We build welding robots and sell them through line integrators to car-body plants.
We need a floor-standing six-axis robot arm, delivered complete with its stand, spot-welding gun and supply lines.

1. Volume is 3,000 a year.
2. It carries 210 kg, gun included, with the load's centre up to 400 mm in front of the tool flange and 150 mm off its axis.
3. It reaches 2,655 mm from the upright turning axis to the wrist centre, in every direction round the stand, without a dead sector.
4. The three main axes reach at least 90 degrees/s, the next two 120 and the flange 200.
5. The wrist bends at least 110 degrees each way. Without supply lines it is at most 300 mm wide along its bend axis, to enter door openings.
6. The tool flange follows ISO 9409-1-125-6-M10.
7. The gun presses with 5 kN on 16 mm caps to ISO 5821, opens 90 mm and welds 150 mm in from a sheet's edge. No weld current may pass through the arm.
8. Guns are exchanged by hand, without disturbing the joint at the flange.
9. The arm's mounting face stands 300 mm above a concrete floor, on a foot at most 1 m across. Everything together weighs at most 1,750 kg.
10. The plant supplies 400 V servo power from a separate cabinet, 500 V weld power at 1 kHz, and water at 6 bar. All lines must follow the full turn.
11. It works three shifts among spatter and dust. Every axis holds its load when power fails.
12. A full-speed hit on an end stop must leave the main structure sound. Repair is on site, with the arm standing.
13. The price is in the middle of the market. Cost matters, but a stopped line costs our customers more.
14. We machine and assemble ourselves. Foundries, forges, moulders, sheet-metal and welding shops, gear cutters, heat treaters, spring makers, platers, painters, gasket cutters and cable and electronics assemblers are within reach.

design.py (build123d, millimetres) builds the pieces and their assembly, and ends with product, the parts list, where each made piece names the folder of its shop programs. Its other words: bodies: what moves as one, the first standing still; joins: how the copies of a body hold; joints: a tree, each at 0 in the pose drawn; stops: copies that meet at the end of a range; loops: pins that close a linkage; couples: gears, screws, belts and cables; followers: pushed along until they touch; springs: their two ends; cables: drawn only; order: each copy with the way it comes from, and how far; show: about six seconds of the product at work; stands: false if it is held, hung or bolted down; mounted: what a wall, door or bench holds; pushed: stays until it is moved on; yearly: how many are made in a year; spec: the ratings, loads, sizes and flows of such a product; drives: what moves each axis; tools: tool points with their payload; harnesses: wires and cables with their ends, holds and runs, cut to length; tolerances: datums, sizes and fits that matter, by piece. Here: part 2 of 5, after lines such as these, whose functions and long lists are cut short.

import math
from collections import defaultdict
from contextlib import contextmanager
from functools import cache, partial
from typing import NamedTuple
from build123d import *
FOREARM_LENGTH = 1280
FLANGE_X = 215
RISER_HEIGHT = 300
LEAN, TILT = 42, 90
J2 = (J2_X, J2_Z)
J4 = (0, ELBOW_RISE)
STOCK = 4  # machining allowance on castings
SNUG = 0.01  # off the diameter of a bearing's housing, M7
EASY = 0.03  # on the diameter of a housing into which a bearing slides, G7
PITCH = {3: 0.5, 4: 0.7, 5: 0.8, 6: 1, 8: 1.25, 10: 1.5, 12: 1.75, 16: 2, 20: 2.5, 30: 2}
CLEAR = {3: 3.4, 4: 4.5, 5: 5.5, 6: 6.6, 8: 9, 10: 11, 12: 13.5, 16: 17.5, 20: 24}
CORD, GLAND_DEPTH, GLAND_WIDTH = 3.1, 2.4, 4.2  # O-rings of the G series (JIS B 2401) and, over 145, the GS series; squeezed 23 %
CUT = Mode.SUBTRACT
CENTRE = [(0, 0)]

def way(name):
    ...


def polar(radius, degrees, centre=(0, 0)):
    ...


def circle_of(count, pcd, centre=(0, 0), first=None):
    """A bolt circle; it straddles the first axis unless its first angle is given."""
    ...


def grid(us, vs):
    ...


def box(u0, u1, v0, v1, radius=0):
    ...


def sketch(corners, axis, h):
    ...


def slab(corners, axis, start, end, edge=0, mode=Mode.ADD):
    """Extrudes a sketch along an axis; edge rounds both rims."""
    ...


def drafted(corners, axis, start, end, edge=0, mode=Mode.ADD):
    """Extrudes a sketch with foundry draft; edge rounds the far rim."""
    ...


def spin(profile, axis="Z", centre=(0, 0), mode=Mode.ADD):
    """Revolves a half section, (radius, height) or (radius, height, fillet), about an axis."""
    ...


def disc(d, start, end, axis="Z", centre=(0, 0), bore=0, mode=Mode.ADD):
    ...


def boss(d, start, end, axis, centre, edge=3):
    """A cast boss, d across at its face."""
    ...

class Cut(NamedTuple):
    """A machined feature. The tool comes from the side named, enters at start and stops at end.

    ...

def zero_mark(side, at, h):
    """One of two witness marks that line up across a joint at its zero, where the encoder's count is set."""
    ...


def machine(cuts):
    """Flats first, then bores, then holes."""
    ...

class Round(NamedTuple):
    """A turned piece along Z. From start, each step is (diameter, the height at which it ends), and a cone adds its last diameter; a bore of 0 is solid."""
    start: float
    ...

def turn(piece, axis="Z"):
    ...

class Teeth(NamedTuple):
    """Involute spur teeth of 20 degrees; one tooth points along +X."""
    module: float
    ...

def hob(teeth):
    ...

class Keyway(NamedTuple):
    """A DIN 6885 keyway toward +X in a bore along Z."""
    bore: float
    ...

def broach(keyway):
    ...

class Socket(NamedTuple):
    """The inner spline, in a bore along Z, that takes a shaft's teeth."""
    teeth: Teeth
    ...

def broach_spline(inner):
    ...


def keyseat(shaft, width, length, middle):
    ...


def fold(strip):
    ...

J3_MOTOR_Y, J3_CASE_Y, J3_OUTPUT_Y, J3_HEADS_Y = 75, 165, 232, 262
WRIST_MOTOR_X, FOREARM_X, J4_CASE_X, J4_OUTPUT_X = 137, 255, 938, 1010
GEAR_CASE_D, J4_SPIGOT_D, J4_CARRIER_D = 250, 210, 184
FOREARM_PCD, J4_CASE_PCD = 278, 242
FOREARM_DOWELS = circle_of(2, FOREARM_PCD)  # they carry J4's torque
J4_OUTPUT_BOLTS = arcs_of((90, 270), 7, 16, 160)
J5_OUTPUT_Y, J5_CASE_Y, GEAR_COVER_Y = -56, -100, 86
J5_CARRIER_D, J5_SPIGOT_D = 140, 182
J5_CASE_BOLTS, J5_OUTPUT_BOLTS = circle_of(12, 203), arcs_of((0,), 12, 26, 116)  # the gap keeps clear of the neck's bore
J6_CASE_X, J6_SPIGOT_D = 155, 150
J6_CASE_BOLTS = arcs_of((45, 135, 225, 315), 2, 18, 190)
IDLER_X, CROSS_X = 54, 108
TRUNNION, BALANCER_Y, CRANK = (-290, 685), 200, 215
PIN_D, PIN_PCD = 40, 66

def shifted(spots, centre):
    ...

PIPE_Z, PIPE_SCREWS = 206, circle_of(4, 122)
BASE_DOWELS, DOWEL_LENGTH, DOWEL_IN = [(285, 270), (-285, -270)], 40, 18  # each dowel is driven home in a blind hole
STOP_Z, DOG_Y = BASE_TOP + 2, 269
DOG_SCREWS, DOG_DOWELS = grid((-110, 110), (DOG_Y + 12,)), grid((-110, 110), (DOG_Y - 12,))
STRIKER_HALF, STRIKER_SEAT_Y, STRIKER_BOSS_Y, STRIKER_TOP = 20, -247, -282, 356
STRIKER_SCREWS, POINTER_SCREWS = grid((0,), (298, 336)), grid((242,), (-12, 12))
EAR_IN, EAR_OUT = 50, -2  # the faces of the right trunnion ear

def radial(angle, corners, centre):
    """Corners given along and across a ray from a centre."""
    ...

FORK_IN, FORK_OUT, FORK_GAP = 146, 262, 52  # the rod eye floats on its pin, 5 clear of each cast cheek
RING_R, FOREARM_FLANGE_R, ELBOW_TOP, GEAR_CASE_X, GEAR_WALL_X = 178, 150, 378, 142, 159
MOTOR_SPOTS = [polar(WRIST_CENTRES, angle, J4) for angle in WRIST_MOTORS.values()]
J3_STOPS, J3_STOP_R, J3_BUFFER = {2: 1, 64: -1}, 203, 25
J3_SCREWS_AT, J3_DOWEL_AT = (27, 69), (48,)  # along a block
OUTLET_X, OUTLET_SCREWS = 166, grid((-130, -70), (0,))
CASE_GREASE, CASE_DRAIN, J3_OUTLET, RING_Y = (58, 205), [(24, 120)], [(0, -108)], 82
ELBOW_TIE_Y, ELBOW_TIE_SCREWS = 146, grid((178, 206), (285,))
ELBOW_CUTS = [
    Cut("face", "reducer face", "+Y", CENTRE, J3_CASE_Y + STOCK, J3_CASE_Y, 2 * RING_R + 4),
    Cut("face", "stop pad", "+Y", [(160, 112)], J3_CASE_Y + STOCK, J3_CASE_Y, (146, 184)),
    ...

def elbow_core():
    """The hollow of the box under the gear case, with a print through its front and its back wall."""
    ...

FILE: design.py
@cache
def elbow_casting():
    hollow = elbow_core()
    with BuildPart() as elbow:
        # the ribbed ring round the J3 reducer
        spin([(0, RING_Y), (128, RING_Y, 14), (152, 112, 12), (154, 134, 4), (RING_R, 136, 5), (RING_R, J3_CASE_Y + STOCK), (0, J3_CASE_Y + STOCK)], "Y")
        drafted(box(-90, 90, -90, 90, 18), "Y", 90, J3_MOTOR_Y - STOCK)
        extrude([sketch(radial(90 + 22.5 * k, box(120, 171, -6, 6, 3), (0, 0)), "Y", 106) for k in range(11)], 34, dir=(0, 1, 0))
        slab([(-56, -160), (-44, -214, 10), (8, -214, 10), (20, -160)], "Y", 112, 158, edge=5)
        # the gear case and the plate for the three wrist motors
        spin([(0, GEAR_CASE_X), (136, GEAR_CASE_X, 6), (138, 228, 4), (FOREARM_FLANGE_R, 230, 3), (FOREARM_FLANGE_R, FOREARM_X + STOCK), (0, FOREARM_X + STOCK)], "X", J4)
        slab([(122, 232, 12), (122, 354, 14), (-124, 354, 14), (-133, 230, 30), (-133, 108, 14), (-8, 108, 12), (-8, 232, 8)], "X", WRIST_MOTOR_X - STOCK, 162, edge=3)
        drafted(box(141, 238, -55, 55, 10), "Z", 340, ELBOW_TOP, edge=2)
        drafted(box(165, 219, 270, 300, 6), "Y", 100, ELBOW_TIE_Y + STOCK)
        extrude([sketch(radial(135 + 22.5 * k, box(130, 147, -5, 5, 3), J4), "X", 155) for k in range(5)], 80, dir=(1, 0, 0))
        # a haunch and a closed box tie the two together: 70 MPa at the peak torque of J3, and 40 when J1 starts and stops
        slab([(10, 125, 10), (134, 228, 10), (150, 228), (150, -60), (110, -60)], "Y", RING_Y + 2, 126, edge=5)
        slab([(130, -30), (130, 200), (-60, 110), (-60, 84, 20), (70, -30, 30)], "X", 150, 235, edge=5)
        slab([(30, 150), (143, 222), (236, 222), (236, -40, 16), (120, -110)], "Y", 116, 144, edge=5)
        for angle, run in J3_STOPS.items():
            drafted(radial(angle, box(150, 227, run * (J3_BUFFER - 2), run * 134, 8), (0, 0)), "Y", 130, J3_CASE_Y + STOCK)
        slab([(125, -70), (125, 200), (-110, 150), (-185, 50, 20), (-185, -45, 20), (-60, -70, 40)], "X", 143, 161, edge=4)
        drafted(box(-176, -54, -17, 17, 8), "X", 155, OUTLET_X + STOCK)
        add(hollow, mode=CUT)
        # grease chambers
        spin([(0, 60), (51, 60), (53, 108), (122, 108, 8), (132, 122, 6), (133, 180), (0, 180)], "Y", mode=CUT)
        spin([(0, GEAR_WALL_X + 6), (26, GEAR_WALL_X + 6), (28, GEAR_WALL_X), (124, GEAR_WALL_X, 3), (125, 270), (0, 270)], "X", J4, CUT)
        for at in MOTOR_SPOTS:
            disc(60, 125, 165, "X", at, mode=CUT)
    return elbow.part


def make_elbow_housing():
    with BuildPart() as elbow:
        add(elbow_casting())
        machine(ELBOW_CUTS)
    return elbow.part


# ---------------------------------------------------------------- forearm: along X, measured from J3
TUBE_R, TUBE_BORE_R, BELL_R, FOREARM_HEADS_X = 73, 60, 130, 278
FOREARM_PADS, PAD_TOP = (422.5, 592.5, 762.5), 82
PAD_HOLES = (-22.5, 22.5)
FOREARM_BEARING_X, J4_SEAL_X, J4_GREASE, J4_GREASE_Y = FOREARM_X - 10, 880, (894, 0), -120
SEAL_HOLDER_D = 128
SEAL_HOLDER = Round(J4_SEAL_X - 14, [(SEAL_HOLDER_D + 0.08, J4_SEAL_X)], [(56, J4_SEAL_X - 8), (72, J4_SEAL_X)])  # keeps the J4 reducer's grease out of the tube
FOREARM_CLAMPS = circle_of(6, 96)  # for the table screws, and plugged for good
FOREARM_CUTS = [
    Cut("tap", "plugs", "-X", FOREARM_CLAMPS, FOREARM_BEARING_X, FOREARM_BEARING_X + 26, 8),
    Cut("spigot", "rear flange and spigot", "-X", CENTRE, FOREARM_BEARING_X, FOREARM_X, 2 * FOREARM_FLANGE_R + 8, GEAR_CASE_D + 3.8),
    Cut("seat", "J4 shaft bearing", "-X", CENTRE, FOREARM_BEARING_X, FOREARM_BEARING_X + 16, 75 + EASY, 66),
    Cut("back", "seat of the washers", "-X", CENTRE, FOREARM_HEADS_X, FOREARM_HEADS_X + 3, 2 * FOREARM_FLANGE_R, FOREARM_PCD - 24),  # 137 MPa under a screw's 30 kN
    Cut("drill", "flange bolts", "-X", circle_of(16, FOREARM_PCD), FOREARM_X, FOREARM_HEADS_X + 3, CLEAR[10]),
    Cut("ream", "dowels", "-X", FOREARM_DOWELS, FOREARM_X, FOREARM_HEADS_X + 3, 10),
    Cut("face", "reducer face", "+X", CENTRE, J4_CASE_X + STOCK, J4_CASE_X, 2 * BELL_R + 6, 196),
    Cut("seat", "J4 spigot bore", "+X", CENTRE, J4_CASE_X, J4_CASE_X - 26, J4_SPIGOT_D, 200),
    Cut("seat", "seal holder", "+X", CENTRE, J4_SEAL_X, SEAL_HOLDER.start, SEAL_HOLDER_D, 2 * TUBE_BORE_R),
    Cut("tap", "J4 grease inlet", "-Y", [J4_GREASE], J4_GREASE_Y, J4_GREASE_Y + 12, 10),
    Cut("drill", "J4 grease way", "-Y", [J4_GREASE], J4_GREASE_Y, -74, 6),
    zero_mark("+Z", (J4_CASE_X - 7, 0), BELL_R),
    Cut("tap", "J4 case bolts", "+X", circle_of(16, J4_CASE_PCD), J4_CASE_X, J4_CASE_X - 21, 8),
    Cut("face", "equipment pads", "+Z", grid(FOREARM_PADS, (0,)), PAD_TOP + STOCK, PAD_TOP, (44, 84)),
    Cut("tap", "equipment holes", "+Z", grid(FOREARM_PADS, PAD_HOLES), PAD_TOP, PAD_TOP - 15, 10),
]


@cache
def forearm_body():
    rear, front = FOREARM_BEARING_X, J4_CASE_X + STOCK
    with BuildPart() as forearm:
        spin([(0, rear), (131, rear), (131, FOREARM_X - STOCK), (FOREARM_FLANGE_R, FOREARM_X - STOCK), (FOREARM_FLANGE_R, FOREARM_HEADS_X + 3, 2),
              (112, FOREARM_HEADS_X + 3, 20), (80, 306, 40), (78, 368, 8), (TUBE_R, 378, 8), (TUBE_R, 826, 8), (78, 834, 8), (78, 866, 20),
              (116, 900, 12), (118, 908, 3), (BELL_R, 909, 4), (BELL_R, front), (0, front)], "X")
        for x in FOREARM_PADS:
            drafted(box(x - 17, x + 17, -38, 38, 15), "Z", 50, PAD_TOP + STOCK)
        slab([(74, -20, 5), (75, 0), (74, 20, 5), (60, 26), (-60, 26), (-74, 20, 5), (-75, 0), (-74, -20, 5), (-60, -26), (60, -26)], "X", 385, 820)  # the flats along both sides
        boss(22, -90, J4_GREASE_Y, "Y", J4_GREASE)
    return forearm.part


@cache
def forearm_core():
    with BuildPart() as core:
        spin([(0, 215), (33, 215), (33, 267, 3), (TUBE_BORE_R, 268, 6), (TUBE_BORE_R, J4_SEAL_X, 3), (76, J4_SEAL_X, 6), (100, 908, 6), (101, 970), (0, 970)], "X")
    return core.part


def make_forearm():
    with BuildPart() as forearm:
        add(forearm_body())
        add(forearm_core(), mode=CUT)
        machine(FOREARM_CUTS)
    return forearm.part


def make_seal_holder():
    with BuildPart() as holder:
        turn(SEAL_HOLDER)
    return holder.part


# ---------------------------------------------------------------- wrist body: the origin is the wrist centre
WRIST_SEAT_X = J4_OUTPUT_X - FOREARM_LENGTH
WRIST_FLANGE_R, WRIST_HEADS_X, NECK_HALF, CARTRIDGE_X, HUB_Y = 112, -250, 52, -254, 50
CARTRIDGE_SCREWS, HUB_SCREWS, J5_GREASE = circle_of(4, 103), circle_of(6, 50), [(-56, 0)]
J4_OUTLET, WRIST_PAD_Y = [(WRIST_SEAT_X + 7, 0)], 116
WRIST_BODY_CUTS = [
    Cut("face", "flange", "-X", CENTRE, WRIST_SEAT_X - 5 - STOCK, WRIST_SEAT_X - 5, 260, 76),
    Cut("seat", "J4 carrier seat", "-X", CENTRE, WRIST_SEAT_X - 5, WRIST_SEAT_X, J4_CARRIER_D, 84),
    Cut("room", "cartridge recess", "-X", CENTRE, WRIST_SEAT_X, CARTRIDGE_X, 118, 84),
    Cut("seat", "cartridge bore", "-X", CENTRE, CARTRIDGE_X, CARTRIDGE_X + 32, 88, 84),
    Cut("tap", "cartridge screws", "-X", CARTRIDGE_SCREWS, CARTRIDGE_X, CARTRIDGE_X + 14, 6),
    Cut("drill", "flange bolts", "-X", J4_OUTPUT_BOLTS, WRIST_SEAT_X, WRIST_HEADS_X + 2, CLEAR[10]),
    Cut("room", "J5 flange", "-Y", CENTRE, J5_OUTPUT_Y - 4 - STOCK, J5_OUTPUT_Y - 4, 160, 87),
    Cut("seat", "J5 carrier seat", "-Y", CENTRE, J5_OUTPUT_Y - 4, J5_OUTPUT_Y, J5_CARRIER_D, 87),
    Cut("tap", "J5 carrier bolts", "-Y", J5_OUTPUT_BOLTS[1:-1], J5_OUTPUT_Y, J5_OUTPUT_Y + 27, 10),
    Cut("tap", "J5 carrier bolts at the neck", "-Y", J5_OUTPUT_BOLTS[::11], J5_OUTPUT_Y, J5_OUTPUT_Y + 15, 10),
    Cut("tap", "grease inlet", "+Z", J5_GREASE, NECK_HALF, 38, 8),
    Cut("tap", "right pad holes", "-Y", grid((-254,), (-36, 36)), -WRIST_PAD_Y, 14 - WRIST_PAD_Y, 8),
    Cut("drill", "J4 grease outlet", "-Y", J4_OUTLET, -WRIST_PAD_Y, -56, 6.8),
    Cut("tap", "J4 grease plug", "-Y", J4_OUTLET, -WRIST_PAD_Y, 13 - WRIST_PAD_Y, 8),
    zero_mark("+Z", (WRIST_SEAT_X + 2, 0), WRIST_FLANGE_R),
    zero_mark("+Y", (-70, 0), 51),
    Cut("room", "hub face", "+Y", CENTRE, HUB_Y + STOCK, HUB_Y, 84),
    Cut("seat", "hub pilot", "+Y", CENTRE, HUB_Y, 34, 36),
    Cut("tap", "hub screws", "+Y", HUB_SCREWS, HUB_Y, HUB_Y - 14, 6),
    Cut("tap", "left pad holes", "+Y", grid((-254,), (-36, 36)), WRIST_PAD_Y, WRIST_PAD_Y - 14, 8),
]


@cache
def wrist_body_casting():
    rear = WRIST_SEAT_X - 5 - STOCK
    with BuildPart() as wrist:
        spin([(0, rear), (WRIST_FLANGE_R, rear), (WRIST_FLANGE_R - 1, -233, 6), (96, -233, 3), (93, WRIST_HEADS_X, 2), (67, WRIST_HEADS_X, 3),
              (65, -190, 60), (48, -130), (0, -130)], "X")
        slab([(-245, -NECK_HALF), (NECK_HALF, -NECK_HALF, NECK_HALF), (NECK_HALF, NECK_HALF, NECK_HALF), (-245, NECK_HALF)], "Y", -51, 51, edge=18)
        spin([(0, J5_OUTPUT_Y - 4 - STOCK), (76, J5_OUTPUT_Y - 4 - STOCK), (75, -36, 4), (56, -34, 6), (45, -15), (0, -15)], "Y")
        boss(76, 30, HUB_Y + STOCK, "Y", (0, 0))
        for side in (1, -1):
            drafted(box(-273, -235, -50, 50, 6), "Y", side * 97, side * WRIST_PAD_Y, edge=2)
            drafted(box(-164, -101, -20, 20, 8), "Y", side * 47, side * 53, edge=1)
        # the gear chamber
        spin([(0, -290), (42, -290), (42, -10), (0, -10)], "X", mode=CUT)
        spin([(0, -70), (44, -70), (43, 39, 14), (0, 39)], "Y", mode=CUT)
    return wrist.part


def make_wrist_body():
    with BuildPart() as wrist:
        add(wrist_body_casting())
        machine(WRIST_BODY_CUTS)
    return wrist.part


# ---------------------------------------------------------------- tilting housing: X points to the tool flange
J5_RING_R, CHEEK_IN, CHEEK_HALF = 111, 55, 62
GEAR_COVER_SCREWS = grid((-20, 54, 132), (-50, 50))
CHEEK = [(-CHEEK_HALF, -CHEEK_HALF, 50), (153, -CHEEK_HALF, 12), (153, CHEEK_HALF, 12), (-CHEEK_HALF, CHEEK_HALF, 50)]
J6_SQUARE = [(u * a, v * b, 10) for u, v, order in ((1, 1, 1), (-1, 1, -1), (-1, -1, 1), (1, -1, -1)) for a, b in ((90, 60), (60, 90))[::order]]
J6_GREASE = grid((124,), (-13, 13))
BEVEL_BACK = 39  # from the apex of a small mitre gear to the face behind its shim
CROSS_SEAT_D, CROSS_SEAT_Y, CROSS_SCREWS = 48, GEAR_COVER_Y - 6, circle_of(4, 66)  # the lower cross shaft's cartridge goes in with its mitre gear on
TILT_CUTS = [
    Cut("face", "J6 reducer face", "+X", CENTRE, J6_CASE_X + STOCK, J6_CASE_X, 230, 130),
    Cut("seat", "J6 spigot bore", "+X", CENTRE, J6_CASE_X, J6_CASE_X - 13, J6_SPIGOT_D, 48),
    Cut("tap", "J6 case bolts", "+X", J6_CASE_BOLTS, J6_CASE_X, J6_CASE_X - 18, 10),
    Cut("face", "J5 reducer face", "-Y", CENTRE, J5_CASE_Y - STOCK, J5_CASE_Y, 2 * J5_RING_R + 8, 168),
    Cut("seat", "J5 case bore", "-Y", CENTRE, J5_CASE_Y, -61, J5_SPIGOT_D, 174),
    Cut("tap", "J5 case bolts", "-Y", J5_CASE_BOLTS, J5_CASE_Y, -60, 8),
    Cut("drill", "grease ways", "-Y", J6_GREASE, -88, -24, 6.8),
    Cut("tap", "grease inlet and outlet", "-Y", J6_GREASE, -88, -75, 8),
    Cut("face", "cover face", "+Y", [(48, 0)], GEAR_COVER_Y + 6, GEAR_COVER_Y, (230, 150)),
    Cut("seat", "pivot bearing", "+Y", CENTRE, GEAR_COVER_Y, 60, 85 - SNUG, 71),
    Cut("room", "hub way", "+Y", CENTRE, 60, CHEEK_IN - 1, 79, 71),
    Cut("room", "cross cartridge recess", "+Y", [(CROSS_X, 0)], GEAR_COVER_Y, CROSS_SEAT_Y, 75, 40),
    Cut("seat", "cross cartridge bore", "+Y", [(CROSS_X, 0)], CROSS_SEAT_Y, 34, CROSS_SEAT_D, 40),
    Cut("tap", "cross cartridge screws", "+Y", shifted(CROSS_SCREWS, (CROSS_X, 0)), CROSS_SEAT_Y, CROSS_SEAT_Y - 12, 4),
    zero_mark("-X", (CHEEK_IN + 8, 0), -CHEEK_HALF),
    Cut("seat", "idler pin seat", "+Y", [(IDLER_X, 0)], GEAR_COVER_Y, GEAR_COVER_Y - 22, 15 - SNUG),  # a light fit, beside the pivot bearing's seat
    Cut("tap", "cover screws", "+Y", GEAR_COVER_SCREWS, GEAR_COVER_Y, GEAR_COVER_Y - 14, 6),
]


@cache
def tilting_housing_casting():
    with BuildPart() as housing:
        slab(J6_SQUARE, "X", 131, J6_CASE_X + STOCK, edge=3)
        slab([(68, 0, 12), (130, -84), (140, -60), (140, 60), (130, 84)], "Y", -66, 58)  # the wedge clears the neck at full tilt
        slab(CHEEK, "Y", CHEEK_IN, GEAR_COVER_Y + STOCK + 1, edge=3)
        spin([(0, J5_CASE_Y - STOCK), (J5_RING_R, J5_CASE_Y - STOCK), (J5_RING_R, -63, 6), (0, -63)], "Y")
        slab([(60, -86), (142, -58), (142, 58), (60, 86)], "Y", -88, -64, edge=3)
        # room for the J5 reducer, the pivot hub and the mitre gears
        spin([(0, -110), (87, -110), (87, -61), (80, -61), (79, -31, 4), (0, -31)], "Y", mode=CUT)
        disc(71, 50, 100, "Y", mode=CUT)
        disc(CROSS_SEAT_D - 2 * STOCK, 30, 100, "Y", (CROSS_X, 0), mode=CUT)
        slab([(CROSS_X - 27, -27, 26), (170, -27), (170, 27), (CROSS_X - 27, 27, 26)], "Y", -26, 36, mode=CUT)
        disc(J6_SPIGOT_D - 2 * STOCK, J6_CASE_X - 9, 170, "X", mode=CUT)
    return housing.part


def make_tilting_housing():
    with BuildPart() as housing:
        add(tilting_housing_casting())
        machine(TILT_CUTS)
    return housing.part


# ---------------------------------------------------------------- balancer can: X runs from the trunnion to the rod eye
CAN_R, CAN_WALL, CAN_REAR, CAN_FRONT, CAN_BOSS = 140, 12, -205, 290, 148
CAN_BORE = 250
CAN_BOLTS, CAP_SCREWS = circle_of(12, 268), circle_of(6, 140)
CAN_CORE_D = CAN_BORE - 5  # cored close, so that the mouth freezes with the wall
CAN_CUTS = [
    Cut("face", "mouth", "+X", CENTRE, CAN_FRONT + STOCK, CAN_FRONT, 296, 236),
    Cut("seat", "cover pilot", "+X", CENTRE, CAN_FRONT, CAN_FRONT - 12, CAN_BORE, CAN_CORE_D),
    Cut("room", "way for the outer spring", "+X", CENTRE, CAN_FRONT - 12, 234, CAN_BORE - 1, CAN_CORE_D),
    Cut("tap", "cover bolts", "+X", CAN_BOLTS, CAN_FRONT, CAN_FRONT - 24, 10),
    Cut("tap", "cap screws", "-X", CAP_SCREWS, CAN_REAR, CAN_REAR + 21, 6),
    *(cut for side, s in (("+Y", 1), ("-Y", -1)) for cut in (
        Cut("room", "trunnion face", side, CENTRE, s * (CAN_BOSS + STOCK), s * CAN_BOSS, 100),
        Cut("seat", "needle bearing seat", side, CENTRE, s * CAN_BOSS, s * 122, 47))),
]


@cache
def can_body():
    with BuildPart() as can:
        spin([(0, CAN_REAR), (82, CAN_REAR), (84, CAN_REAR + 3), (CAN_R, CAN_REAR + 5, 48), (CAN_R, 215, 10), (CAN_R + 4, 225, 10),
              (CAN_R + 4, CAN_FRONT + STOCK), (0, CAN_FRONT + STOCK)], "X")
        for side in (1, -1):
            boss(88, side * 110, side * (CAN_BOSS + STOCK), "Y", (0, 0))
            boss(36, side * 60, side * 138, "Y", (-42, -98), edge=8)  # lifting bosses
            drafted(box(232, 282, 128, CAN_R + 11, 6), "Y", 0, side * 24, edge=3)
    return can.part


@cache
def can_core():
    with BuildPart() as core:
        inner = CAN_R - CAN_WALL
        spin([(0, -235), (55, -235), (55, CAN_REAR + 18), (inner, CAN_REAR + 18, 36), (inner, 232), (CAN_CORE_D / 2, 246), (CAN_CORE_D / 2, 325), (0, 325)], "X")
    return core.part


def make_balancer_can():
    with BuildPart() as can:
        add(can_body())
        add(can_core(), mode=CUT)
        machine(CAN_CUTS)
    return can.part


# ---------------------------------------------------------------- wrist covers
J5_COVER_Y, J5_COVER_OUT, GEAR_COVER_OUT = -118, -153, 112
J5_COVER_PILOT, J5_COVER_GLAND = 180, -125.5
J5_COVER_SCREWS, J5_COVER_RIM, J5_COVER_DOME = circle_of(6, 208, first=0), J5_COVER_Y - 8, 194
J5_COVER_CUTS = [
    Cut("face", "joint face", "+Y", CENTRE, J5_COVER_Y + 2, J5_COVER_Y, 226),
    Cut("seat", "pilot", "+Y", CENTRE, J5_COVER_Y, J5_COVER_Y - 11, J5_COVER_PILOT, 172),
    Cut("flange", "seat of the heads", "-Y", CENTRE, J5_COVER_RIM - 2, J5_COVER_RIM, 226, J5_COVER_DOME + 2.5),
    Cut("drill", "screws", "+Y", J5_COVER_SCREWS, J5_COVER_Y, J5_COVER_RIM - 1, CLEAR[6]),
    Cut("tap", "grease outlet", "-Y", CENTRE, J5_COVER_OUT, J5_COVER_OUT + 13, 8),
]
GEAR_ROOM = [(-46, -40, 38), (145, -40, 14), (145, 40, 14), (-46, 40, 38)]
GEAR_COVER_PLUG = [(81, 30)]
GEAR_COVER_CUTS = [
    Cut("face", "joint face", "-Y", [(45, 0)], GEAR_COVER_Y - 2, GEAR_COVER_Y, (220, 128)),
    Cut("tap", "grease port", "+Y", GEAR_COVER_PLUG, GEAR_COVER_OUT, GEAR_COVER_OUT - 8, 8),
    Cut("sink", "screw heads", "+Y", GEAR_COVER_SCREWS, GEAR_COVER_OUT, GEAR_COVER_OUT - 7, 11),
    Cut("drill", "screws", "+Y", GEAR_COVER_SCREWS, GEAR_COVER_OUT - 7, GEAR_COVER_Y - 1, CLEAR[6]),
]


def j5_cover_casting():
    joint, rim = J5_COVER_Y + 2, J5_COVER_RIM - 2
    with BuildPart() as cover:
        spin([(0, J5_COVER_OUT), (70, J5_COVER_OUT, 4), (74, J5_COVER_OUT + 8, 2), (94, J5_COVER_OUT + 12, 8), (J5_COVER_DOME / 2, rim, 1), (J5_RING_R - 0.5, rim, 2), (J5_RING_R, joint),
              (88, joint), (87.5, J5_COVER_Y - 14, 3), (68, J5_COVER_OUT + 15, 6), (64, J5_COVER_OUT + 6, 3), (13, J5_COVER_OUT + 6, 2), (10, J5_COVER_OUT + 10, 2), (0, J5_COVER_OUT + 10)], "Y")
    return cover.part


def make_j5_cover():
    with BuildPart() as cover:
        add(j5_cover_casting())
        machine(J5_COVER_CUTS)
    return cover.part


def gear_cover_casting():
    with BuildPart() as cover:
        drafted(CHEEK, "Y", GEAR_COVER_Y - 2, GEAR_COVER_OUT, edge=4)
        drafted(GEAR_ROOM, "Y", GEAR_COVER_Y - 2, GEAR_COVER_OUT - 5, edge=2, mode=CUT)
    return cover.part


def make_gear_cover():
    with BuildPart() as cover:
        add(gear_cover_casting())
        machine(GEAR_COVER_CUTS)
    return cover.part


# ---------------------------------------------------------------- J1 gearing and cable pipe
CENTRE_TEETH, J1_PINION_TEETH = Teeth(2.5, 102, 336, 356, 0.15), Teeth(2.5, 18, 80, 104, 0.15)
CENTRE_GEAR_SCREWS = circle_of(6, 148)
CENTRE_GEAR = Round(336, [(CENTRE_TEETH.tip, 356)], [(122, 346), (220, 356)])
CENTRE_GEAR_CUTS = [Cut("drill", "screws", "+Z", CENTRE_GEAR_SCREWS, 346, 335, CLEAR[8])]
J1_PINION = Round(8, [(52, 61), (38, 80), (J1_PINION_TEETH.tip, 104)], [(32, 55), (11, 92), (18, 104)])
J1_PINION_KEYWAY = Keyway(32, 10, 8, 52)
PIPE_GLAND = PIPE_Z - 12
CABLE_PIPE = Round(PIPE_GLAND - 4, [(99.94, PIPE_GLAND), (100 - 2 * GLAND_DEPTH, PIPE_GLAND + GLAND_WIDTH), (99.94, PIPE_Z), (137, PIPE_Z + 8), (100, 388)], [(90, 388)])
CABLE_PIPE_CUTS = [Cut("drill", "screws", "-Z", PIPE_SCREWS, PIPE_Z, PIPE_Z + 9, CLEAR[6])]


def make_centre_gear():
    with BuildPart() as gear:
        turn(CENTRE_GEAR)
        machine(CENTRE_GEAR_CUTS)
        hob(CENTRE_TEETH)
    return gear.part


def make_j1_pinion():
    with BuildPart() as pinion:
        turn(J1_PINION)
        broach(J1_PINION_KEYWAY)
        hob(J1_PINION_TEETH)
    return pinion.part


def make_cable_pipe():
    with BuildPart() as pipe:
        turn(CABLE_PIPE)
        machine(CABLE_PIPE_CUTS)
    return pipe.part


# ---------------------------------------------------------------- wrist drive: Z runs along the forearm from J3
PRESS, SLIP = 0.04, 0.03  # on the diameter of the shaft
GEAR_TEETH = {axis: Teeth(2, 60, x, x + 18) for axis, x in (("J6", 164), ("J5", 187), ("J4", 210))}
PINION_TEETH = {axis: Teeth(2, 30, teeth.start - WRIST_MOTOR_X, teeth.end - WRIST_MOTOR_X) for axis, teeth in GEAR_TEETH.items()}
PINIONS = {axis: Round(8, [(38, teeth.start), (teeth.tip, teeth.end)], [(22, 40), (9, teeth.end)]) for axis, teeth in PINION_TEETH.items()}
PINION_KEYWAY = Keyway(22, 6, 8, 37)
# Gears and bearings alternate in one stack, which the elbow's shoulder holds behind, through a shim, and the forearm's in front.
# Only the inner rings are pressed on. The outer rings slide in by hand, and are set with a removable retaining compound.
GEARS = {"J6": Round(161, [(21, 164), (124, 182), (21, 184)], [(17 - PRESS, 184)]),
         "J5": Round(184, [(44, 187), (124, 205), (39, 210)], [(30 + EASY, 191), (30 - PRESS, 210)]),
         "J4": Round(210, [(124, 228), (68, 243), (54, FOREARM_BEARING_X)], [(55 + EASY, 223), (45 - PRESS, FOREARM_BEARING_X)])}
GEAR_KEYWAYS = {"J6": Keyway(17, 5, 161, 184), "J5": Keyway(30, 5, 184, 210), "J4": Keyway(45, 5, 223, FOREARM_BEARING_X)}


class Shaft(NamedTuple):
    """A drive shaft of centreless-ground stock. Behind, its bearing and keyed gear are pressed up to a shoulder; in front, it ends in a spline."""
    d: float
    bore: float
    seat: float
    start: float
    shoulder: float
    key_at: float
    spline: Teeth

    @property
    def keyseat(self):
        return keyseat(self.seat, 5, KEY_LENGTH, self.key_at)

    @property
    def turned(self):
        teeth = self.spline
        relief = teeth.tip - 4.6 * teeth.module
        return Round(self.start, [(self.seat, self.shoulder), (self.d, teeth.start - HOB_RUN_OUT), (relief, teeth.start), (teeth.tip, teeth.end)])


KEY_LENGTH, HOB_RUN_OUT, SPLINE_PLAY = 16, 14, 0.03
# The J6 shaft spans 940 mm and first whirls above 3200 rpm; it runs at 1940 at most. The splines' flanks bear 8 MPa at peak torque.
SHAFTS = {"J4": Shaft(50, 36, 45, 224, 261, 235, Teeth(1, 43, 912, 940, SPLINE_PLAY)),
          "J5": Shaft(34, 22, 30, 191, 223, 201, Teeth(1, 30, 1076, 1104, SPLINE_PLAY)),
          "J6": Shaft(20, 0, 17, 151, 191, 172, Teeth(1, 17, 1114, 1138, SPLINE_PLAY))}
J4_SEAL_LAND = Round(SEAL_HOLDER.start, [(49.9, SHAFTS["J4"].spline.start - HOB_RUN_OUT)])  # 50 h11 for a DIN 3760 seal, hardened and plunge-ground
# in the wrist's neck, from the wrist centre
MITRE_BACK = 64  # from the apex of a large mitre gear to the face behind its shim
CARTRIDGE = Round(CARTRIDGE_X - 8, [(116, CARTRIDGE_X), (88 - SLIP, -224), (80, -MITRE_BACK)], [(68 - SNUG, -188), (62, -76), (68 - SNUG, -MITRE_BACK)])
CARTRIDGE_CUTS = [Cut("drill", "screws", "-Z", CARTRIDGE_SCREWS, CARTRIDGE_X - 8, CARTRIDGE_X + 1, CLEAR[6])]
# Each shaft of a small mitre gear runs in two opposed needle and ball bearings (13.6 kN static, against 4.7 at peak torque).
# A shoulder between their outer rings takes the thrust either way, and a spacer between the inner rings the force that presses the gear on.
MITRE_BEARING = 18
QUILL_SPACER = Round(-110, [(19, -BEVEL_BACK - MITRE_BEARING)], [(15.1, -BEVEL_BACK - MITRE_BEARING)])
QUILL_COLLAR = QUILL_SPACER.start - MITRE_BEARING
J5_SOCKET, J6_SOCKET = Socket(SHAFTS["J5"].spline, -206, -174), Socket(SHAFTS["J6"].spline, -166, -140)
J5_QUILL = Round(J5_SOCKET.start, [(52, -200), (45.01, -MITRE_BACK), (40, -30)],
                 [(J5_SOCKET.bore, QUILL_COLLAR), (28 - SNUG, QUILL_SPACER.start), (25, QUILL_SPACER.end), (28, -30)])  # the gear closes the nose by 0.01
J5_QUILL_CUTS = [keyseat(40, 6, KEY_LENGTH, -48)]
J6_QUILL = Round(J6_SOCKET.start, [(26, QUILL_COLLAR - 2), (19, QUILL_COLLAR), (15, -16)], [(J6_SOCKET.bore, J6_SOCKET.end + 4), (0, -16)])

J6_QUILL_CUTS = [keyseat(15, 5, KEY_LENGTH, -28)]
# across the wrist, from the wrist centre to the left
CROSS_TEETH = Teeth(2, 27, 89, 103)
CROSS_PINION = Round(16, [(15, GEAR_COVER_Y), (19, CROSS_TEETH.start), (CROSS_TEETH.tip, CROSS_TEETH.end)])
CROSS_PINION_CUTS = [keyseat(15, 5, KEY_LENGTH, 28)]
IDLER = Round(CROSS_TEETH.start, [(CROSS_TEETH.tip, CROSS_TEETH.end)], [(28 - SNUG, CROSS_TEETH.end)])
IDLER_PIN = Round(GEAR_COVER_Y - 22, [(15, CROSS_TEETH.end), (19, GEAR_COVER_OUT - 5)])  # the gear cover keeps it in
BEARING_SPACER = Round(BEVEL_BACK + MITRE_BEARING, [(19, GEAR_COVER_Y - MITRE_BEARING)], [(15.1, GEAR_COVER_Y - MITRE_BEARING)])
CROSS_BORES = [(28 - SNUG, BEARING_SPACER.start), (24, BEARING_SPACER.end), (28 - SNUG, GEAR_COVER_Y)]
CROSS_CARTRIDGE = Round(BEVEL_BACK, [(CROSS_SEAT_D - SLIP, CROSS_SEAT_Y), (74, GEAR_COVER_Y)], CROSS_BORES)
CROSS_CARTRIDGE_CUTS = [Cut("drill", "screws", "+Z", CROSS_SCREWS, GEAR_COVER_Y, CROSS_SEAT_Y - 1, CLEAR[4])]
PIVOT_HUB = Round(BEVEL_BACK, [(36 - SLIP, HUB_Y), (71, 60), (65.01, GEAR_COVER_Y)], CROSS_BORES)
PIVOT_HUB_CUTS = [Cut("sink", "screw heads", "+Z", circle_of(6, 50), GEAR_COVER_Y, GEAR_COVER_Y - 7, 11),
                  Cut("drill", "screws", "+Z", HUB_SCREWS, GEAR_COVER_Y - 7, HUB_Y - 1, CLEAR[6])]


def make_wrist_pinion(axis):
    with BuildPart() as pinion:
        turn(PINIONS[axis])
        broach(PINION_KEYWAY)
        hob(PINION_TEETH[axis])
    return pinion.part


def make_wrist_gear(axis):
    with BuildPart() as gear:
        turn(GEARS[axis])
        broach(GEAR_KEYWAYS[axis])
        hob(GEAR_TEETH[axis])
    return gear.part


def make_drive_shaft(axis):
    sizes = SHAFTS[axis]
    with BuildPart() as shaft:
        turn(sizes.turned)
        if sizes.bore:
            disc(sizes.bore, sizes.start, sizes.spline.end, mode=CUT)
        if axis == "J4":
            spin(box(J4_SEAL_LAND.outside[0][0] / 2, sizes.d, J4_SEAL_LAND.start, J4_SEAL_LAND.end), mode=CUT)
        machine([sizes.keyseat])
        hob(sizes.spline)
    return shaft.part


def make_cartridge():
    with BuildPart() as cartridge:
        turn(CARTRIDGE)
        machine(CARTRIDGE_CUTS)
    return cartridge.part


def make_j5_quill():
    with BuildPart() as quill:
        turn(J5_QUILL)
        broach_spline(J5_SOCKET)
        machine(J5_QUILL_CUTS)
    return quill.part


def make_j6_quill():
    with BuildPart() as quill:
        turn(J6_QUILL)
        broach_spline(J6_SOCKET)
        machine(J6_QUILL_CUTS)
    return quill.part


def make_cross_pinion():
    with BuildPart() as pinion:
        turn(CROSS_PINION)
        machine(CROSS_PINION_CUTS)
        hob(CROSS_TEETH)
    return pinion.part


def make_idler():
    with BuildPart() as idler:
        turn(IDLER)
        hob(CROSS_TEETH)
    return idler.part


def make_idler_pin():
    with BuildPart() as pin:
        turn(IDLER_PIN)
    return pin.part


def make_bearing_spacer():
    with BuildPart() as spacer:
        turn(BEARING_SPACER)
    return spacer.part


def make_quill_spacer():
    with BuildPart() as spacer:
        turn(QUILL_SPACER)
    return spacer.part


def make_cross_cartridge():
    with BuildPart() as cartridge:
        turn(CROSS_CARTRIDGE)
        machine(CROSS_CARTRIDGE_CUTS)
    return cartridge.part


def make_pivot_hub():
    with BuildPart() as hub:
        turn(PIVOT_HUB)
        machine(PIVOT_HUB_CUTS)
    return hub.part


# ---------------------------------------------------------------- balancer: the rod's pieces are measured from its eye
ROD_D, EYE_R, EYE_NECK, EYE_HALF, PISTON_FACE, SPRING_SEAT = 45, 42, -73, 21, -552, CAN_FRONT - 5
CRANK_PIN_AT = polar(CRANK, 180 + LEAN, J2)
ROD_REACH = math.dist(CRANK_PIN_AT, TRUNNION)
ROD_SLOPE = math.degrees(math.asin((TRUNNION[1] - CRANK_PIN_AT[1]) / ROD_REACH))


class Spring(NamedTuple):
    """A compression spring of SiCr wire with ground ends, shot-peened and preset. step: how far its seats stand above the outer spring's."""
    outside: float
    wire: float
    coils: float
    free: float
    hand: str
    step: float

    @property
    def fitted(self):
        return SPRING_SEAT - ROD_REACH - PISTON_FACE - 2 * self.step

    @property
    def pilot(self):
        return self.outside - 2 * self.wire - 2


SPRING_WIRE = "SiCr 54SiCr6, 1800 MPa"
# Piston and cover are stepped, so that every spring has a pilot at both ends and 5 mm to the next.
SPRINGS = {"Outer": Spring(238, 22, 7.5, 740, "right", 0), "Middle": Spring(184, 16, 9.75, 760, "left", 10), "Inner": Spring(142, 13, 11.75, 650, "right", 18)}
PILOT_HEIGHT, BUSH_D, BUSH_GREASE = 30, 62, [(0, CAN_FRONT + 10)]
PILOT_TOPS = [spring.step for spring in SPRINGS.values()][1:] + [PILOT_HEIGHT]
CAN_COVER = Round(SPRING_SEAT - PILOT_HEIGHT, [*((spring.pilot, SPRING_SEAT - spring.step) for spring in reversed(SPRINGS.values())), (CAN_BORE - 0.08, CAN_FRONT), (288, CAN_FRONT + 20)],
                  [(BUSH_D, CAN_FRONT + 20)])
CAN_COVER_CUTS = [Cut("drill", "bolts", "+Z", CAN_BOLTS, CAN_COVER.end, CAN_FRONT - 1, CLEAR[10]),
                  Cut("drill", "grease way", "+Y", BUSH_GREASE, CAN_R + 4, BUSH_D / 2 - 2, 8.5), Cut("tap", "grease inlet", "+Y", BUSH_GREASE, CAN_R + 4, CAN_R - 8, 10)]
ROD_BUSH = Round(CAN_COVER.start, [(BUSH_D + 0.06, CAN_COVER.end), (70, CAN_COVER.end + 2)],
                 [(ROD_D + 0.08, CAN_COVER.end - 5), (55, CAN_COVER.end + 2)])  # pressing closes the bore by 0.05, and leaves 0.07 on the chromed rod
ROD_BUSH_CUTS = [Cut("drill", "grease way", "+Y", BUSH_GREASE, BUSH_D / 2, ROD_D / 2 - 2, 4)]
ROD = Round(PISTON_FACE + 8, [(ROD_D - 0.06, EYE_NECK), (27, EYE_NECK + 5), (30, EYE_NECK + 30)])
ROD_THREAD = {"male": True, "d": 30, "pitch": PITCH[30], "from": (0, 0, ROD.end), "to": (0, 0, EYE_NECK + 5)}
ROD_CUTS = [Cut("tap", "piston screw", "-Z", CENTRE, ROD.start, ROD.start + 42, 20)]
PISTON = Round(PISTON_FACE - 15, [(196, PISTON_FACE - 5, 238), (238, PISTON_FACE), *((spring.pilot, PISTON_FACE + top) for spring, top in zip(SPRINGS.values(), PILOT_TOPS))],
               [(22, ROD.start), (ROD_D, PISTON_FACE + PILOT_HEIGHT)])
EYE_LOCK = (EYE_NECK + 20, 0)
EYE_CUTS = [
    Cut("face", "left cheek", "+Y", [(-16, 0)], EYE_HALF + 3, EYE_HALF, (124, 90)),
    Cut("seat", "needle bearings", "+Y", CENTRE, EYE_HALF, -EYE_HALF - 1, 47, 38),
    Cut("face", "right cheek", "-Y", [(-16, 0)], -EYE_HALF - 3, -EYE_HALF, (124, 90)),
    Cut("face", "neck", "-X", CENTRE, EYE_NECK - 3, EYE_NECK, (54, 56)),
    Cut("tap", "rod thread", "-X", CENTRE, EYE_NECK, EYE_NECK + 33, 30),
    Cut("tap", "locking screw", "+Z", [EYE_LOCK], 26, 10, 8),
]
TRUNNION_PIN = Round(-74, [(PIN_D - SLIP, 0), (88, 10)])
CRANK_PIN = Round(-114, [(PIN_D - SLIP, 0), (88, 10)])
PIN_CUTS = [Cut("drill", "screws", "+Z", circle_of(4, PIN_PCD), 10, -1, CLEAR[8])]


def pin_cuts(side, rows):
    """Grease runs from a nipple in the head to each row of needles, on the side that carries no load."""
    return [*PIN_CUTS, Cut("drill", "grease way", "+Z", CENTRE, 10, min(rows) - 3, 8.5), Cut("drill", "grease holes", side, grid((0,), rows), PIN_D / 2, 2, 3),
            Cut("tap", "grease inlet", "+Z", CENTRE, 10, -1, 10)]


TRUNNION_PIN_CUTS = pin_cuts("+Y", [EAR_OUT - BALANCER_Y + CAN_BOSS - 10])
CRANK_PIN_CUTS = pin_cuts("+X", [BALANCER_Y - FORK_OUT + side * EYE_HALF / 2 for side in (1, -1)])


def make_can_cover():
    with BuildPart() as cover:
        turn(CAN_COVER)
        machine(CAN_COVER_CUTS)
    return cover.part


def make_rod_bush():
    with BuildPart() as bush:
        turn(ROD_BUSH)
        machine(ROD_BUSH_CUTS)
    return bush.part


def make_balancer_rod():
    with BuildPart() as rod:
        turn(ROD)
        machine(ROD_CUTS)
    return rod.part


def make_piston():
    with BuildPart() as piston:
        turn(PISTON)
    return piston.part


def rod_eye_casting():
    with BuildPart() as eye:
        slab([(EYE_NECK - 3, -26), (-34, -26, 14), (-18, -EYE_R, 20), (EYE_R, -EYE_R, EYE_R - 1), (EYE_R, EYE_R, EYE_R - 1), (-18, EYE_R, 20), (-34, 26, 14), (EYE_NECK - 3, 26)],
             "Y", -EYE_HALF - 3, EYE_HALF + 3)
        disc(38, -30, 30, "Y", mode=CUT)
    return eye.part


def make_rod_eye():
    with BuildPart() as eye:
        add(rod_eye_casting())
        machine(EYE_CUTS)
    return eye.part


def make_spring(which):
    size = SPRINGS[which]
    with BuildPart() as spring:
        disc(size.outside, 0, size.fitted, bore=size.outside - 2 * size.wire)
    return spring.part


def make_trunnion_pin():
    with BuildPart() as pin:
        turn(TRUNNION_PIN)
        machine(TRUNNION_PIN_CUTS)
    return pin.part


def make_crank_pin():
    with BuildPart() as pin:
        turn(CRANK_PIN)
        machine(CRANK_PIN_CUTS)
    return pin.part


# ---------------------------------------------------------------- stops
# The striker slides the dog along its block, so that J1 has more than one turn; at 186 degrees the dog meets a pad. They meet on upright faces, 36 high.
# Two dowels carry the block's shear. The striker holds the peak torque (42 kN, 200 MPa); in a crash it bends at about 115 kN and spares the castings.
# It lies in an open seat, whose walls take the blow, and comes off sideways after two screws.
DOG_HALF, DOG_NECK, DOG_FOOT, DOG_TRAVEL, DOG_PAD, DOG_PLAY = 18, 24, 14, 66, 12, 0.4
STOP_BLOCK = ((-125, 125), (DOG_Y - 25, DOG_Y + 25), (STOP_Z, STOP_Z + 36))
STOP_DOG = ((-DOG_HALF, DOG_HALF), (DOG_Y - 20, DOG_Y + 20), (STOP_Z, STOP_Z + 75))
STOP_DOG_CUTS = [Cut("face", "neck", side, [(0, STOP_Z + DOG_FOOT + 35)], DOG_Y + s * 20, DOG_Y + s * DOG_NECK / 2, (72, 70)) for side, s in (("+Y", 1), ("-Y", -1))]
STOP_BLOCK_CUTS = [
    Cut("slot", "way for the foot", "-Z", [(0, DOG_Y)], STOP_Z, STOP_Z + DOG_FOOT + DOG_PLAY, (2 * (DOG_TRAVEL + DOG_HALF + 8), 40 + DOG_PLAY, 5)),
    Cut("sink", "screw heads", "+Z", DOG_SCREWS, STOP_BLOCK[2][1], STOP_Z + 23, 19),
    Cut("slot", "way for the neck", "+Z", [(0, DOG_Y)], STOP_BLOCK[2][1], STOP_Z + DOG_FOOT, (2 * (DOG_TRAVEL + DOG_HALF + DOG_PAD), DOG_NECK + DOG_PLAY, 5)),
    Cut("drill", "screws", "+Z", DOG_SCREWS, STOP_Z + 23, STOP_Z - 1, CLEAR[12]),
    Cut("ream", "dowels", "+Z", DOG_DOWELS, STOP_BLOCK[2][1], STOP_Z - 3, 16),
]
STRIKER = ((-STRIKER_HALF, STRIKER_HALF), (STRIKER_SEAT_Y - 30, STRIKER_SEAT_Y), (STOP_BLOCK[2][1] + 3, STRIKER_TOP))
STRIKER_CUTS = [Cut("drill", "screws", "-Y", STRIKER_SCREWS, STRIKER[1][0], STRIKER_SEAT_Y + 1, CLEAR[12])]
# A hardened dowel takes the 54 kN of J3's peak torque off each block's screws, with 270 MPa of shear.
J3_STOP_BAR = 40
J3_STOP = ((0, 82), (-J3_STOP_BAR / 2, J3_STOP_BAR / 2), (0, J3_STOP_BAR))
J3_STOP_CUTS = [Cut("sink", "screw heads", "+Z", grid(J3_SCREWS_AT, (0,)), J3_STOP_BAR, 28, 19), Cut("drill", "screws", "+Z", grid(J3_SCREWS_AT, (0,)), 28, -1, CLEAR[12]),
                Cut("ream", "dowel", "-Z", grid(J3_DOWEL_AT, (0,)), 0, DOWEL_IN + 0.3, 16), Cut("tap", "buffer stud", "-X", [(0, J3_STOP_BAR / 2)], 0, 13, 8)]


def block(limits):
    slab(box(*limits[0], *limits[1]), "Z", *limits[2])


def make_stop_block():
    with BuildPart() as stop:
        block(STOP_BLOCK)
        machine(STOP_BLOCK_CUTS)
    return stop.part


def make_stop_dog():
    with BuildPart() as dog:
        block(STOP_DOG)
        machine(STOP_DOG_CUTS)
    return dog.part


def make_stop_pad():
    half = (DOG_NECK + DOG_PLAY) / 2
    with BuildPart() as pad:
        slab([(0, -half), (DOG_PAD, -half, 5), (DOG_PAD, half, 5), (0, half)], "Z", 0, 22)
    return pad.part


def make_striker():
    with BuildPart() as striker:
        block(STRIKER)
        machine(STRIKER_CUTS)
    return striker.part


def make_j3_stop():
    with BuildPart() as stop:
        block(J3_STOP)
        machine(J3_STOP_CUTS)
    return stop.part


# ---------------------------------------------------------------- tool adapter and welding gun, measured from the wrist centre
TOOL_BOLTS, ADAPTER_BOLTS, TOOL_DOWEL = circle_of(6, 125), circle_of(6, 125, first=0), (62.5, 0)  # ISO 9409-1-125-6-M10
# From the flange to the gun, each joint has a pilot and a dowel, and bare faces.
INSULATION, ADAPTER_X, COLLAR_SEAT, GUN_PILOT, GUN_DOWEL = 1, 245, 227, 63, (-44, 0)
PILOT_RING = Round(FLANGE_X - 8, [(80 - SLIP, FLANGE_X + 7.8)], [(60, FLANGE_X + 7.8)])
ADAPTER = Round(FLANGE_X + INSULATION, [(160, ADAPTER_X), (GUN_PILOT - SLIP, ADAPTER_X + 14)], [(80, FLANGE_X + 8), (48, ADAPTER_X + 14)])
ADAPTER_CUTS = [
    Cut("sink", "screw heads", "+Z", TOOL_BOLTS, ADAPTER_X, COLLAR_SEAT, 31),  # clear of the steel washers, which are insulated from the adapter
    Cut("drill", "collars", "+Z", TOOL_BOLTS, ADAPTER_X, ADAPTER.start - 1, 14),
    Cut("drill", "ways for the tap", "+Z", ADAPTER_BOLTS, ADAPTER_X, ADAPTER.start - 1, 8.5),
    Cut("tap", "tool bolts", "+Z", ADAPTER_BOLTS, ADAPTER_X, ADAPTER_X - 16, 10),
    Cut("ream", "dowel", "-Z", [TOOL_DOWEL], ADAPTER.start, ADAPTER.start + 11, 10),
    Cut("ream", "changer dowel", "+Z", [GUN_DOWEL], ADAPTER_X, ADAPTER_X - 10, 10),
]
COLLAR = Round(ADAPTER.start + 0.5, [(13.8, COLLAR_SEAT), (28.6, COLLAR_SEAT + 2)], [(10.5, COLLAR_SEAT + 2)])  # 65 MPa under a screw's 30 kN; friction then holds 2250 N m
CHANGER_X, GUN_X, GUN_HALF, HANGER = ADAPTER_X + 8, 350, 88, 12
CONDUIT_END, END_FLANGE_X, END_FACE_X, END_PCD = (210, 132), 223, 316, 120
GUN_PLATE = ((GUN_X, GUN_X + 20), (-GUN_HALF, GUN_HALF), (-75, 75))
GUN_PLATE_SCREWS = grid((GUN_X + 10,), (-60, -20, 20, 60))
GUN_PLATE_CUTS = [Cut("drill", "changer bolts", "+X", TOOL_BOLTS, GUN_X + 20, GUN_X - 1, CLEAR[10]),
                  Cut("seat", "pilot", "-X", CENTRE, GUN_X, GUN_X + 7, GUN_PILOT), Cut("ream", "dowel", "-X", [GUN_DOWEL], GUN_X, GUN_X + 12, 10),
                  *(Cut("tap", "hanger screws", side, GUN_PLATE_SCREWS, s * GUN_HALF, s * (GUN_HALF - 22), 10) for side, s in (("+Y", 1), ("-Y", -1)))]
HANGER_SCREWS, DOCK_X = grid((470, 620, 810), (-56, 56)), 416
COLLAR_SCREWS = grid((496,), (-40, 40))
DOCK_PLATE, DOCK_SCREWS = 10, grid((DOCK_X - 33, DOCK_X + 33), (-37, 37))
DOCK_BOSS = Round(GUN_HALF, [(25.06, GUN_HALF + HANGER), (60, GUN_HALF + 34)], [(16, GUN_HALF + 20), (32, GUN_HALF + 34)])
# The arm is a flat bar, bent on edge: 40 MPa at 6 kN, and 54 inside the bend, which even soft copper bears.
ELECTRODE_Y, GUN_ARM_Y, GUN_ARM_DEPTH, GUN_ARM_WIDTH, GUN_ARM_BEND = -154, 65, 70, 40, 105
GUN_ARM_TOP, GUN_ARM_X, GUN_ARM_TIP, HOLDER_Y, GUN_GAP = 1070, 1355, -176, 50, 40
GUN_ARM_BACK, GUN_THROAT_X = GUN_ARM_Y + GUN_ARM_DEPTH / 2, GUN_ARM_X - GUN_ARM_DEPTH / 2
# Two cheeks tie the drive's block to the arm's holder, and close the weld force; the transformer gives only current, by flexible links
FRAME_X, GUN_CHEEK, HOLDER_HALF = 893, 20, 35
FRAME_IN, FRAME_OUT, TONGUE_X = HOLDER_HALF + INSULATION, HOLDER_HALF + INSULATION + GUN_CHEEK, (846, 872)
TONGUE_SCREWS = grid(TONGUE_X, (-FRAME_IN - GUN_CHEEK / 2, FRAME_IN + GUN_CHEEK / 2))
DRIVE_BLOCK, DRIVE_PILOT = ((FRAME_X, FRAME_X + 60), (ELECTRODE_Y - 45, ELECTRODE_Y + 45), (-FRAME_IN - 1, FRAME_IN + 1)), 50
DRIVE_SCREWS = shifted(grid((-21, 21), (-26, 26)), (ELECTRODE_Y, 0))
BLOCK_SCREWS, BLOCK_DOWELS = (shifted(grid(along, (-35, 35)), (FRAME_X + 30, ELECTRODE_Y)) for along in ((-17, 17), (0,)))
DRIVE_BLOCK_CUTS = [
    *(cut for side, s in (("+Z", 1), ("-Z", -1)) for cut in (
        Cut("face", "seat of the cheek", side, [(FRAME_X + 30, ELECTRODE_Y)], s * (FRAME_IN + 1), s * FRAME_IN, (62, 92)),
        Cut("tap", "cheek screws", side, BLOCK_SCREWS, s * FRAME_IN, s * (FRAME_IN - 20), 10),
        Cut("ream", "dowels", side, BLOCK_DOWELS, s * FRAME_IN, s * (FRAME_IN - 10), 10))),
    Cut("room", "way for the rod", "-X", [(ELECTRODE_Y, 0)], FRAME_X, DRIVE_BLOCK[0][1] + 1, 44),
    Cut("seat", "drive pilot", "-X", [(ELECTRODE_Y, 0)], FRAME_X, FRAME_X + 7, DRIVE_PILOT, 44),
    Cut("drill", "drive screws", "-X", DRIVE_SCREWS, FRAME_X, DRIVE_BLOCK[0][1] + 1, CLEAR[8]),
]
# The holder is live, so plates, collars and ceramic pins part it from the cheeks. Friction holds 2300 N m there, against 1430 at 6 kN.
ARM_HOLDER = ((905, 1200), (HOLDER_Y, 120), (-HOLDER_HALF, HOLDER_HALF))
HOLDER_SCREWS, HOLDER_PINS, LINK_SCREWS, LEAD_ROD = grid((922, 1040), (68, 102)), grid((955, 1007), (85,)), grid((966, 996), (0,)), (972, 32)
# Three screws draw the arm's plated back onto the holder's with 20 MPa; the weld force takes 12 off it at most, so the current's way never opens.
ARM_SCREWS, ARM_HEADS_Y = grid((1090, 1135, 1180), (0,)), 114
ARM_HOLDER_CUTS = [
    Cut("slot", "channel for the arm", "-Y", [(GUN_ARM_TOP + 67, 0)], HOLDER_Y, GUN_ARM_BACK, (154, GUN_ARM_WIDTH + 0.3, 10)),
    Cut("tap", "link screws", "-Y", LINK_SCREWS, HOLDER_Y, HOLDER_Y + 22, 10),
    *(cut for side, s in (("+Z", 1), ("-Z", -1)) for cut in (
        Cut("tap", "cheek screws", side, HOLDER_SCREWS, s * HOLDER_HALF, s * (HOLDER_HALF - 22), 10),
        Cut("ream", "pins", side, HOLDER_PINS, s * HOLDER_HALF, s * (HOLDER_HALF - 10), 10))),
    Cut("sink", "washers", "+Y", ARM_SCREWS, 120, ARM_HEADS_Y, 25),
    Cut("drill", "arm screws", "+Y", ARM_SCREWS, ARM_HEADS_Y, GUN_ARM_BACK - 1, CLEAR[12]),
]
SHUNT_X, SHUNT_SEAT, NIPPLE_SEAT = 1138, 15, 8.5
CAP_SEAT, CAP_ON = 12.02, 8  # the 1:10 taper of ISO 5821, at the cap's mouth, and how far the cap goes on
TAPER_TIP, TAPER_ROOT = CAP_SEAT - CAP_ON / 10, CAP_SEAT + (10 - CAP_ON) / 10
# The tapers are on screwed-in adaptors of CuCrZr, which yields at 420 MPa: the cap's wedge gives 280 at the bore. Their shoulders press 45 MPa on the copper
MOVING_TIP, FIXED_TIP, ADAPTOR_NOSE, ADAPTOR_STUD = 1208, 1272, 14, 9
ELECTRODE_HOLDER = Round(1060, [(19.95, 1090), (40, 1160), (20, MOVING_TIP - ADAPTOR_NOSE)])
FIXED_SHANK = Round(FIXED_TIP + ADAPTOR_NOSE, [(20, GUN_THROAT_X), (16.06, GUN_THROAT_X + 36)])
GUN_ARM_CUTS = [Cut("ream", "shank seat", "-X", [(ELECTRODE_Y, 0)], GUN_THROAT_X, GUN_THROAT_X + GUN_ARM_DEPTH + 1, 16),
                Cut("tap", "holder screws", "+Y", ARM_SCREWS, GUN_ARM_BACK, GUN_ARM_BACK - 32, 12)]
# Water enters an electrode at its inner port, runs through the tube to the cap, and returns round the tube to the outer port.
WATER_TUBE, ELECTRODE_PORTS = Round(-38, [(5, -2)], [(4, -2)]), {"feed": 42, "return": 27}  # from the tip


def waterway(side, tip):
    out = way(side).Z
    face = tip - ADAPTOR_NOSE * out
    return [Cut("drill", "water return", side, CENTRE, face, tip - 30 * out, 10.3), Cut("ream", "tube seat", side, CENTRE, face, tip - 45 * out, 4.92),
            Cut("tap", "adaptor", side, CENTRE, face, face - (ADAPTOR_STUD + 1) * out, 12),
            Cut("sink", "seal faces", "+X", [(0, tip - depth * out) for depth in ELECTRODE_PORTS.values()], 10, NIPPLE_SEAT, 10),
            *(Cut("tap", f"{name} port", "+X", [(0, tip - depth * out)], NIPPLE_SEAT, end, 5) for (name, depth), end in zip(ELECTRODE_PORTS.items(), (3.5, 1.5)))]


def drill_point(cut):
    """The cone that leads the tube into its seat."""
    spin([(0, cut.end), (cut.d / 2, cut.end), (0, cut.end - 0.3 * cut.d * way(cut.side).Z)], mode=CUT)


ELECTRODE_HOLDER_CUTS = [*waterway("+Z", MOVING_TIP), Cut("slot", "shunt seat", "+X", [(0, SHUNT_X)], 20.5, SHUNT_SEAT, (60, 36, 8)),
                         Cut("tap", "shunt screw", "+X", [(0, SHUNT_X)], SHUNT_SEAT, -5, 10)]
FIXED_SHANK_CUTS = waterway("-Z", FIXED_TIP)


def make_tool_adapter():
    with BuildPart() as adapter:
        turn(ADAPTER)
        machine(ADAPTER_CUTS)
    return adapter.part


def make_pilot_ring():
    with BuildPart() as ring:
        turn(PILOT_RING)
    return ring.part


def make_insulating_collar():
    with BuildPart() as collar:
        turn(COLLAR)
    return collar.part


def make_gun_plate():
    with BuildPart() as plate:
        block(GUN_PLATE)
        machine(GUN_PLATE_CUTS)
    return plate.part


def make_docking_boss():
    with BuildPart() as dock:
        turn(DOCK_BOSS)
    return dock.part


def make_drive_block():
    with BuildPart() as seat:
        block(DRIVE_BLOCK)
        machine(DRIVE_BLOCK_CUTS)
    return seat.part


def make_arm_holder():
    with BuildPart() as holder:
        block(ARM_HOLDER)
        machine(ARM_HOLDER_CUTS)
    return holder.part


def make_gun_arm():
    with BuildPart() as arm:
        with BuildLine():
            FilletPolyline((GUN_ARM_TOP, GUN_ARM_Y), (GUN_ARM_X, GUN_ARM_Y), (GUN_ARM_X, GUN_ARM_TIP), radius=GUN_ARM_BEND)
        with BuildSketch(Plane.YZ.offset(GUN_ARM_TOP)):
            with Locations((GUN_ARM_Y, 0)):
                Rectangle(GUN_ARM_DEPTH, GUN_ARM_WIDTH)
        sweep()
        machine(GUN_ARM_CUTS)
    return arm.part


def make_electrode_holder():
    with BuildPart() as holder:
        turn(ELECTRODE_HOLDER)
        machine(ELECTRODE_HOLDER_CUTS)
        drill_point(ELECTRODE_HOLDER_CUTS[0])
    return holder.part


def make_fixed_shank():
    with BuildPart() as shank:
        turn(FIXED_SHANK)
        machine(FIXED_SHANK_CUTS)
        drill_point(FIXED_SHANK_CUTS[0])
    return shank.part


def make_water_tube():
    with BuildPart() as tube:
        disc(WATER_TUBE.outside[0][0], WATER_TUBE.start, WATER_TUBE.end, bore=WATER_TUBE.inside[0][0])
    return tube.part


# ---------------------------------------------------------------- plates
class Plate(NamedTuple):
    """A flat piece on z = 0. shape: its corners, or a diameter; holes, taps, reamed: (diameter, spots); windows: corners; milled: cuts."""
    thickness: float
    shape: list | float
    holes: list = []
    taps: list = []
    windows: list = []
    reamed: list = []
    milled: list = []

    @property
    def cuts(self):
        return ([Cut("tap", "threads", "+Z", spots, self.thickness, -2 * PITCH[d], d) for d, spots in self.taps]
                + [Cut("ream", "seats", "+Z", spots, self.thickness, -3, d) for d, spots in self.reamed] + self.milled)


def blank(plate):
    with BuildSketch() as flat:
        if isinstance(plate.shape, list):
            face = sketch(plate.shape, "Z", 0)
            add(face if face.normal_at().Z > 0 else -face)
        else:
            Circle(plate.shape / 2)
        for d, spots in plate.holes:
            with Locations(*spots):
                Circle(d / 2, mode=CUT)
        for window in plate.windows:
            add(sketch(window, "Z", 0), mode=CUT)
    return flat.sketch


def make_plate(plate):
    flat = blank(plate)
    with BuildPart() as piece:
        extrude(flat, plate.thickness, dir=(0, 0, 1))
        machine(plate.cuts)
    return piece.part


def make_folded(strip):
    with BuildPart() as piece:
        fold(strip)
        machine(strip.cuts)
    return piece.part


RISER_D, RISER_PLATE, COLUMN_D, COLUMN_WALL, GUSSET = 900, 25, 610, 10, 12
FOOT_CLAMPS = circle_of(4, 560)  # for the table screws, inside the column
RISER_SKIM, RISER_CLAMPS = 2, grid((-180, 0, 180), (-380, 380))  # the top is milled flat after welding
COLUMN_HEIGHT = RISER_HEIGHT - 2 * RISER_PLATE + RISER_SKIM
CONDUIT_BORE, CONDUIT_D = 48, 63.4  # corrugated conduit NW 48
CLAMP_RISE, CLAMP_FOOT, CLAMP_HOLES = 48, 10, (-53, 53)
PANEL = 4


class Bulkhead(NamedTuple):
    """A heavy-duty socket. span: between its screws, 83 for size 10B and 130 for 24B; contacts: (diameter, spots)."""
    piece: str
    insert: str
    at: tuple
    span: float
    contacts: list

    @property
    def screws(self):
        return grid((-16, 16), (-self.span / 2, self.span / 2))

    @property
    def window(self):
        (y, z), half = self.at, self.span / 2 - 8.5
        return box(y - 17.5, y + 17.5, z - half, z + half, 2)
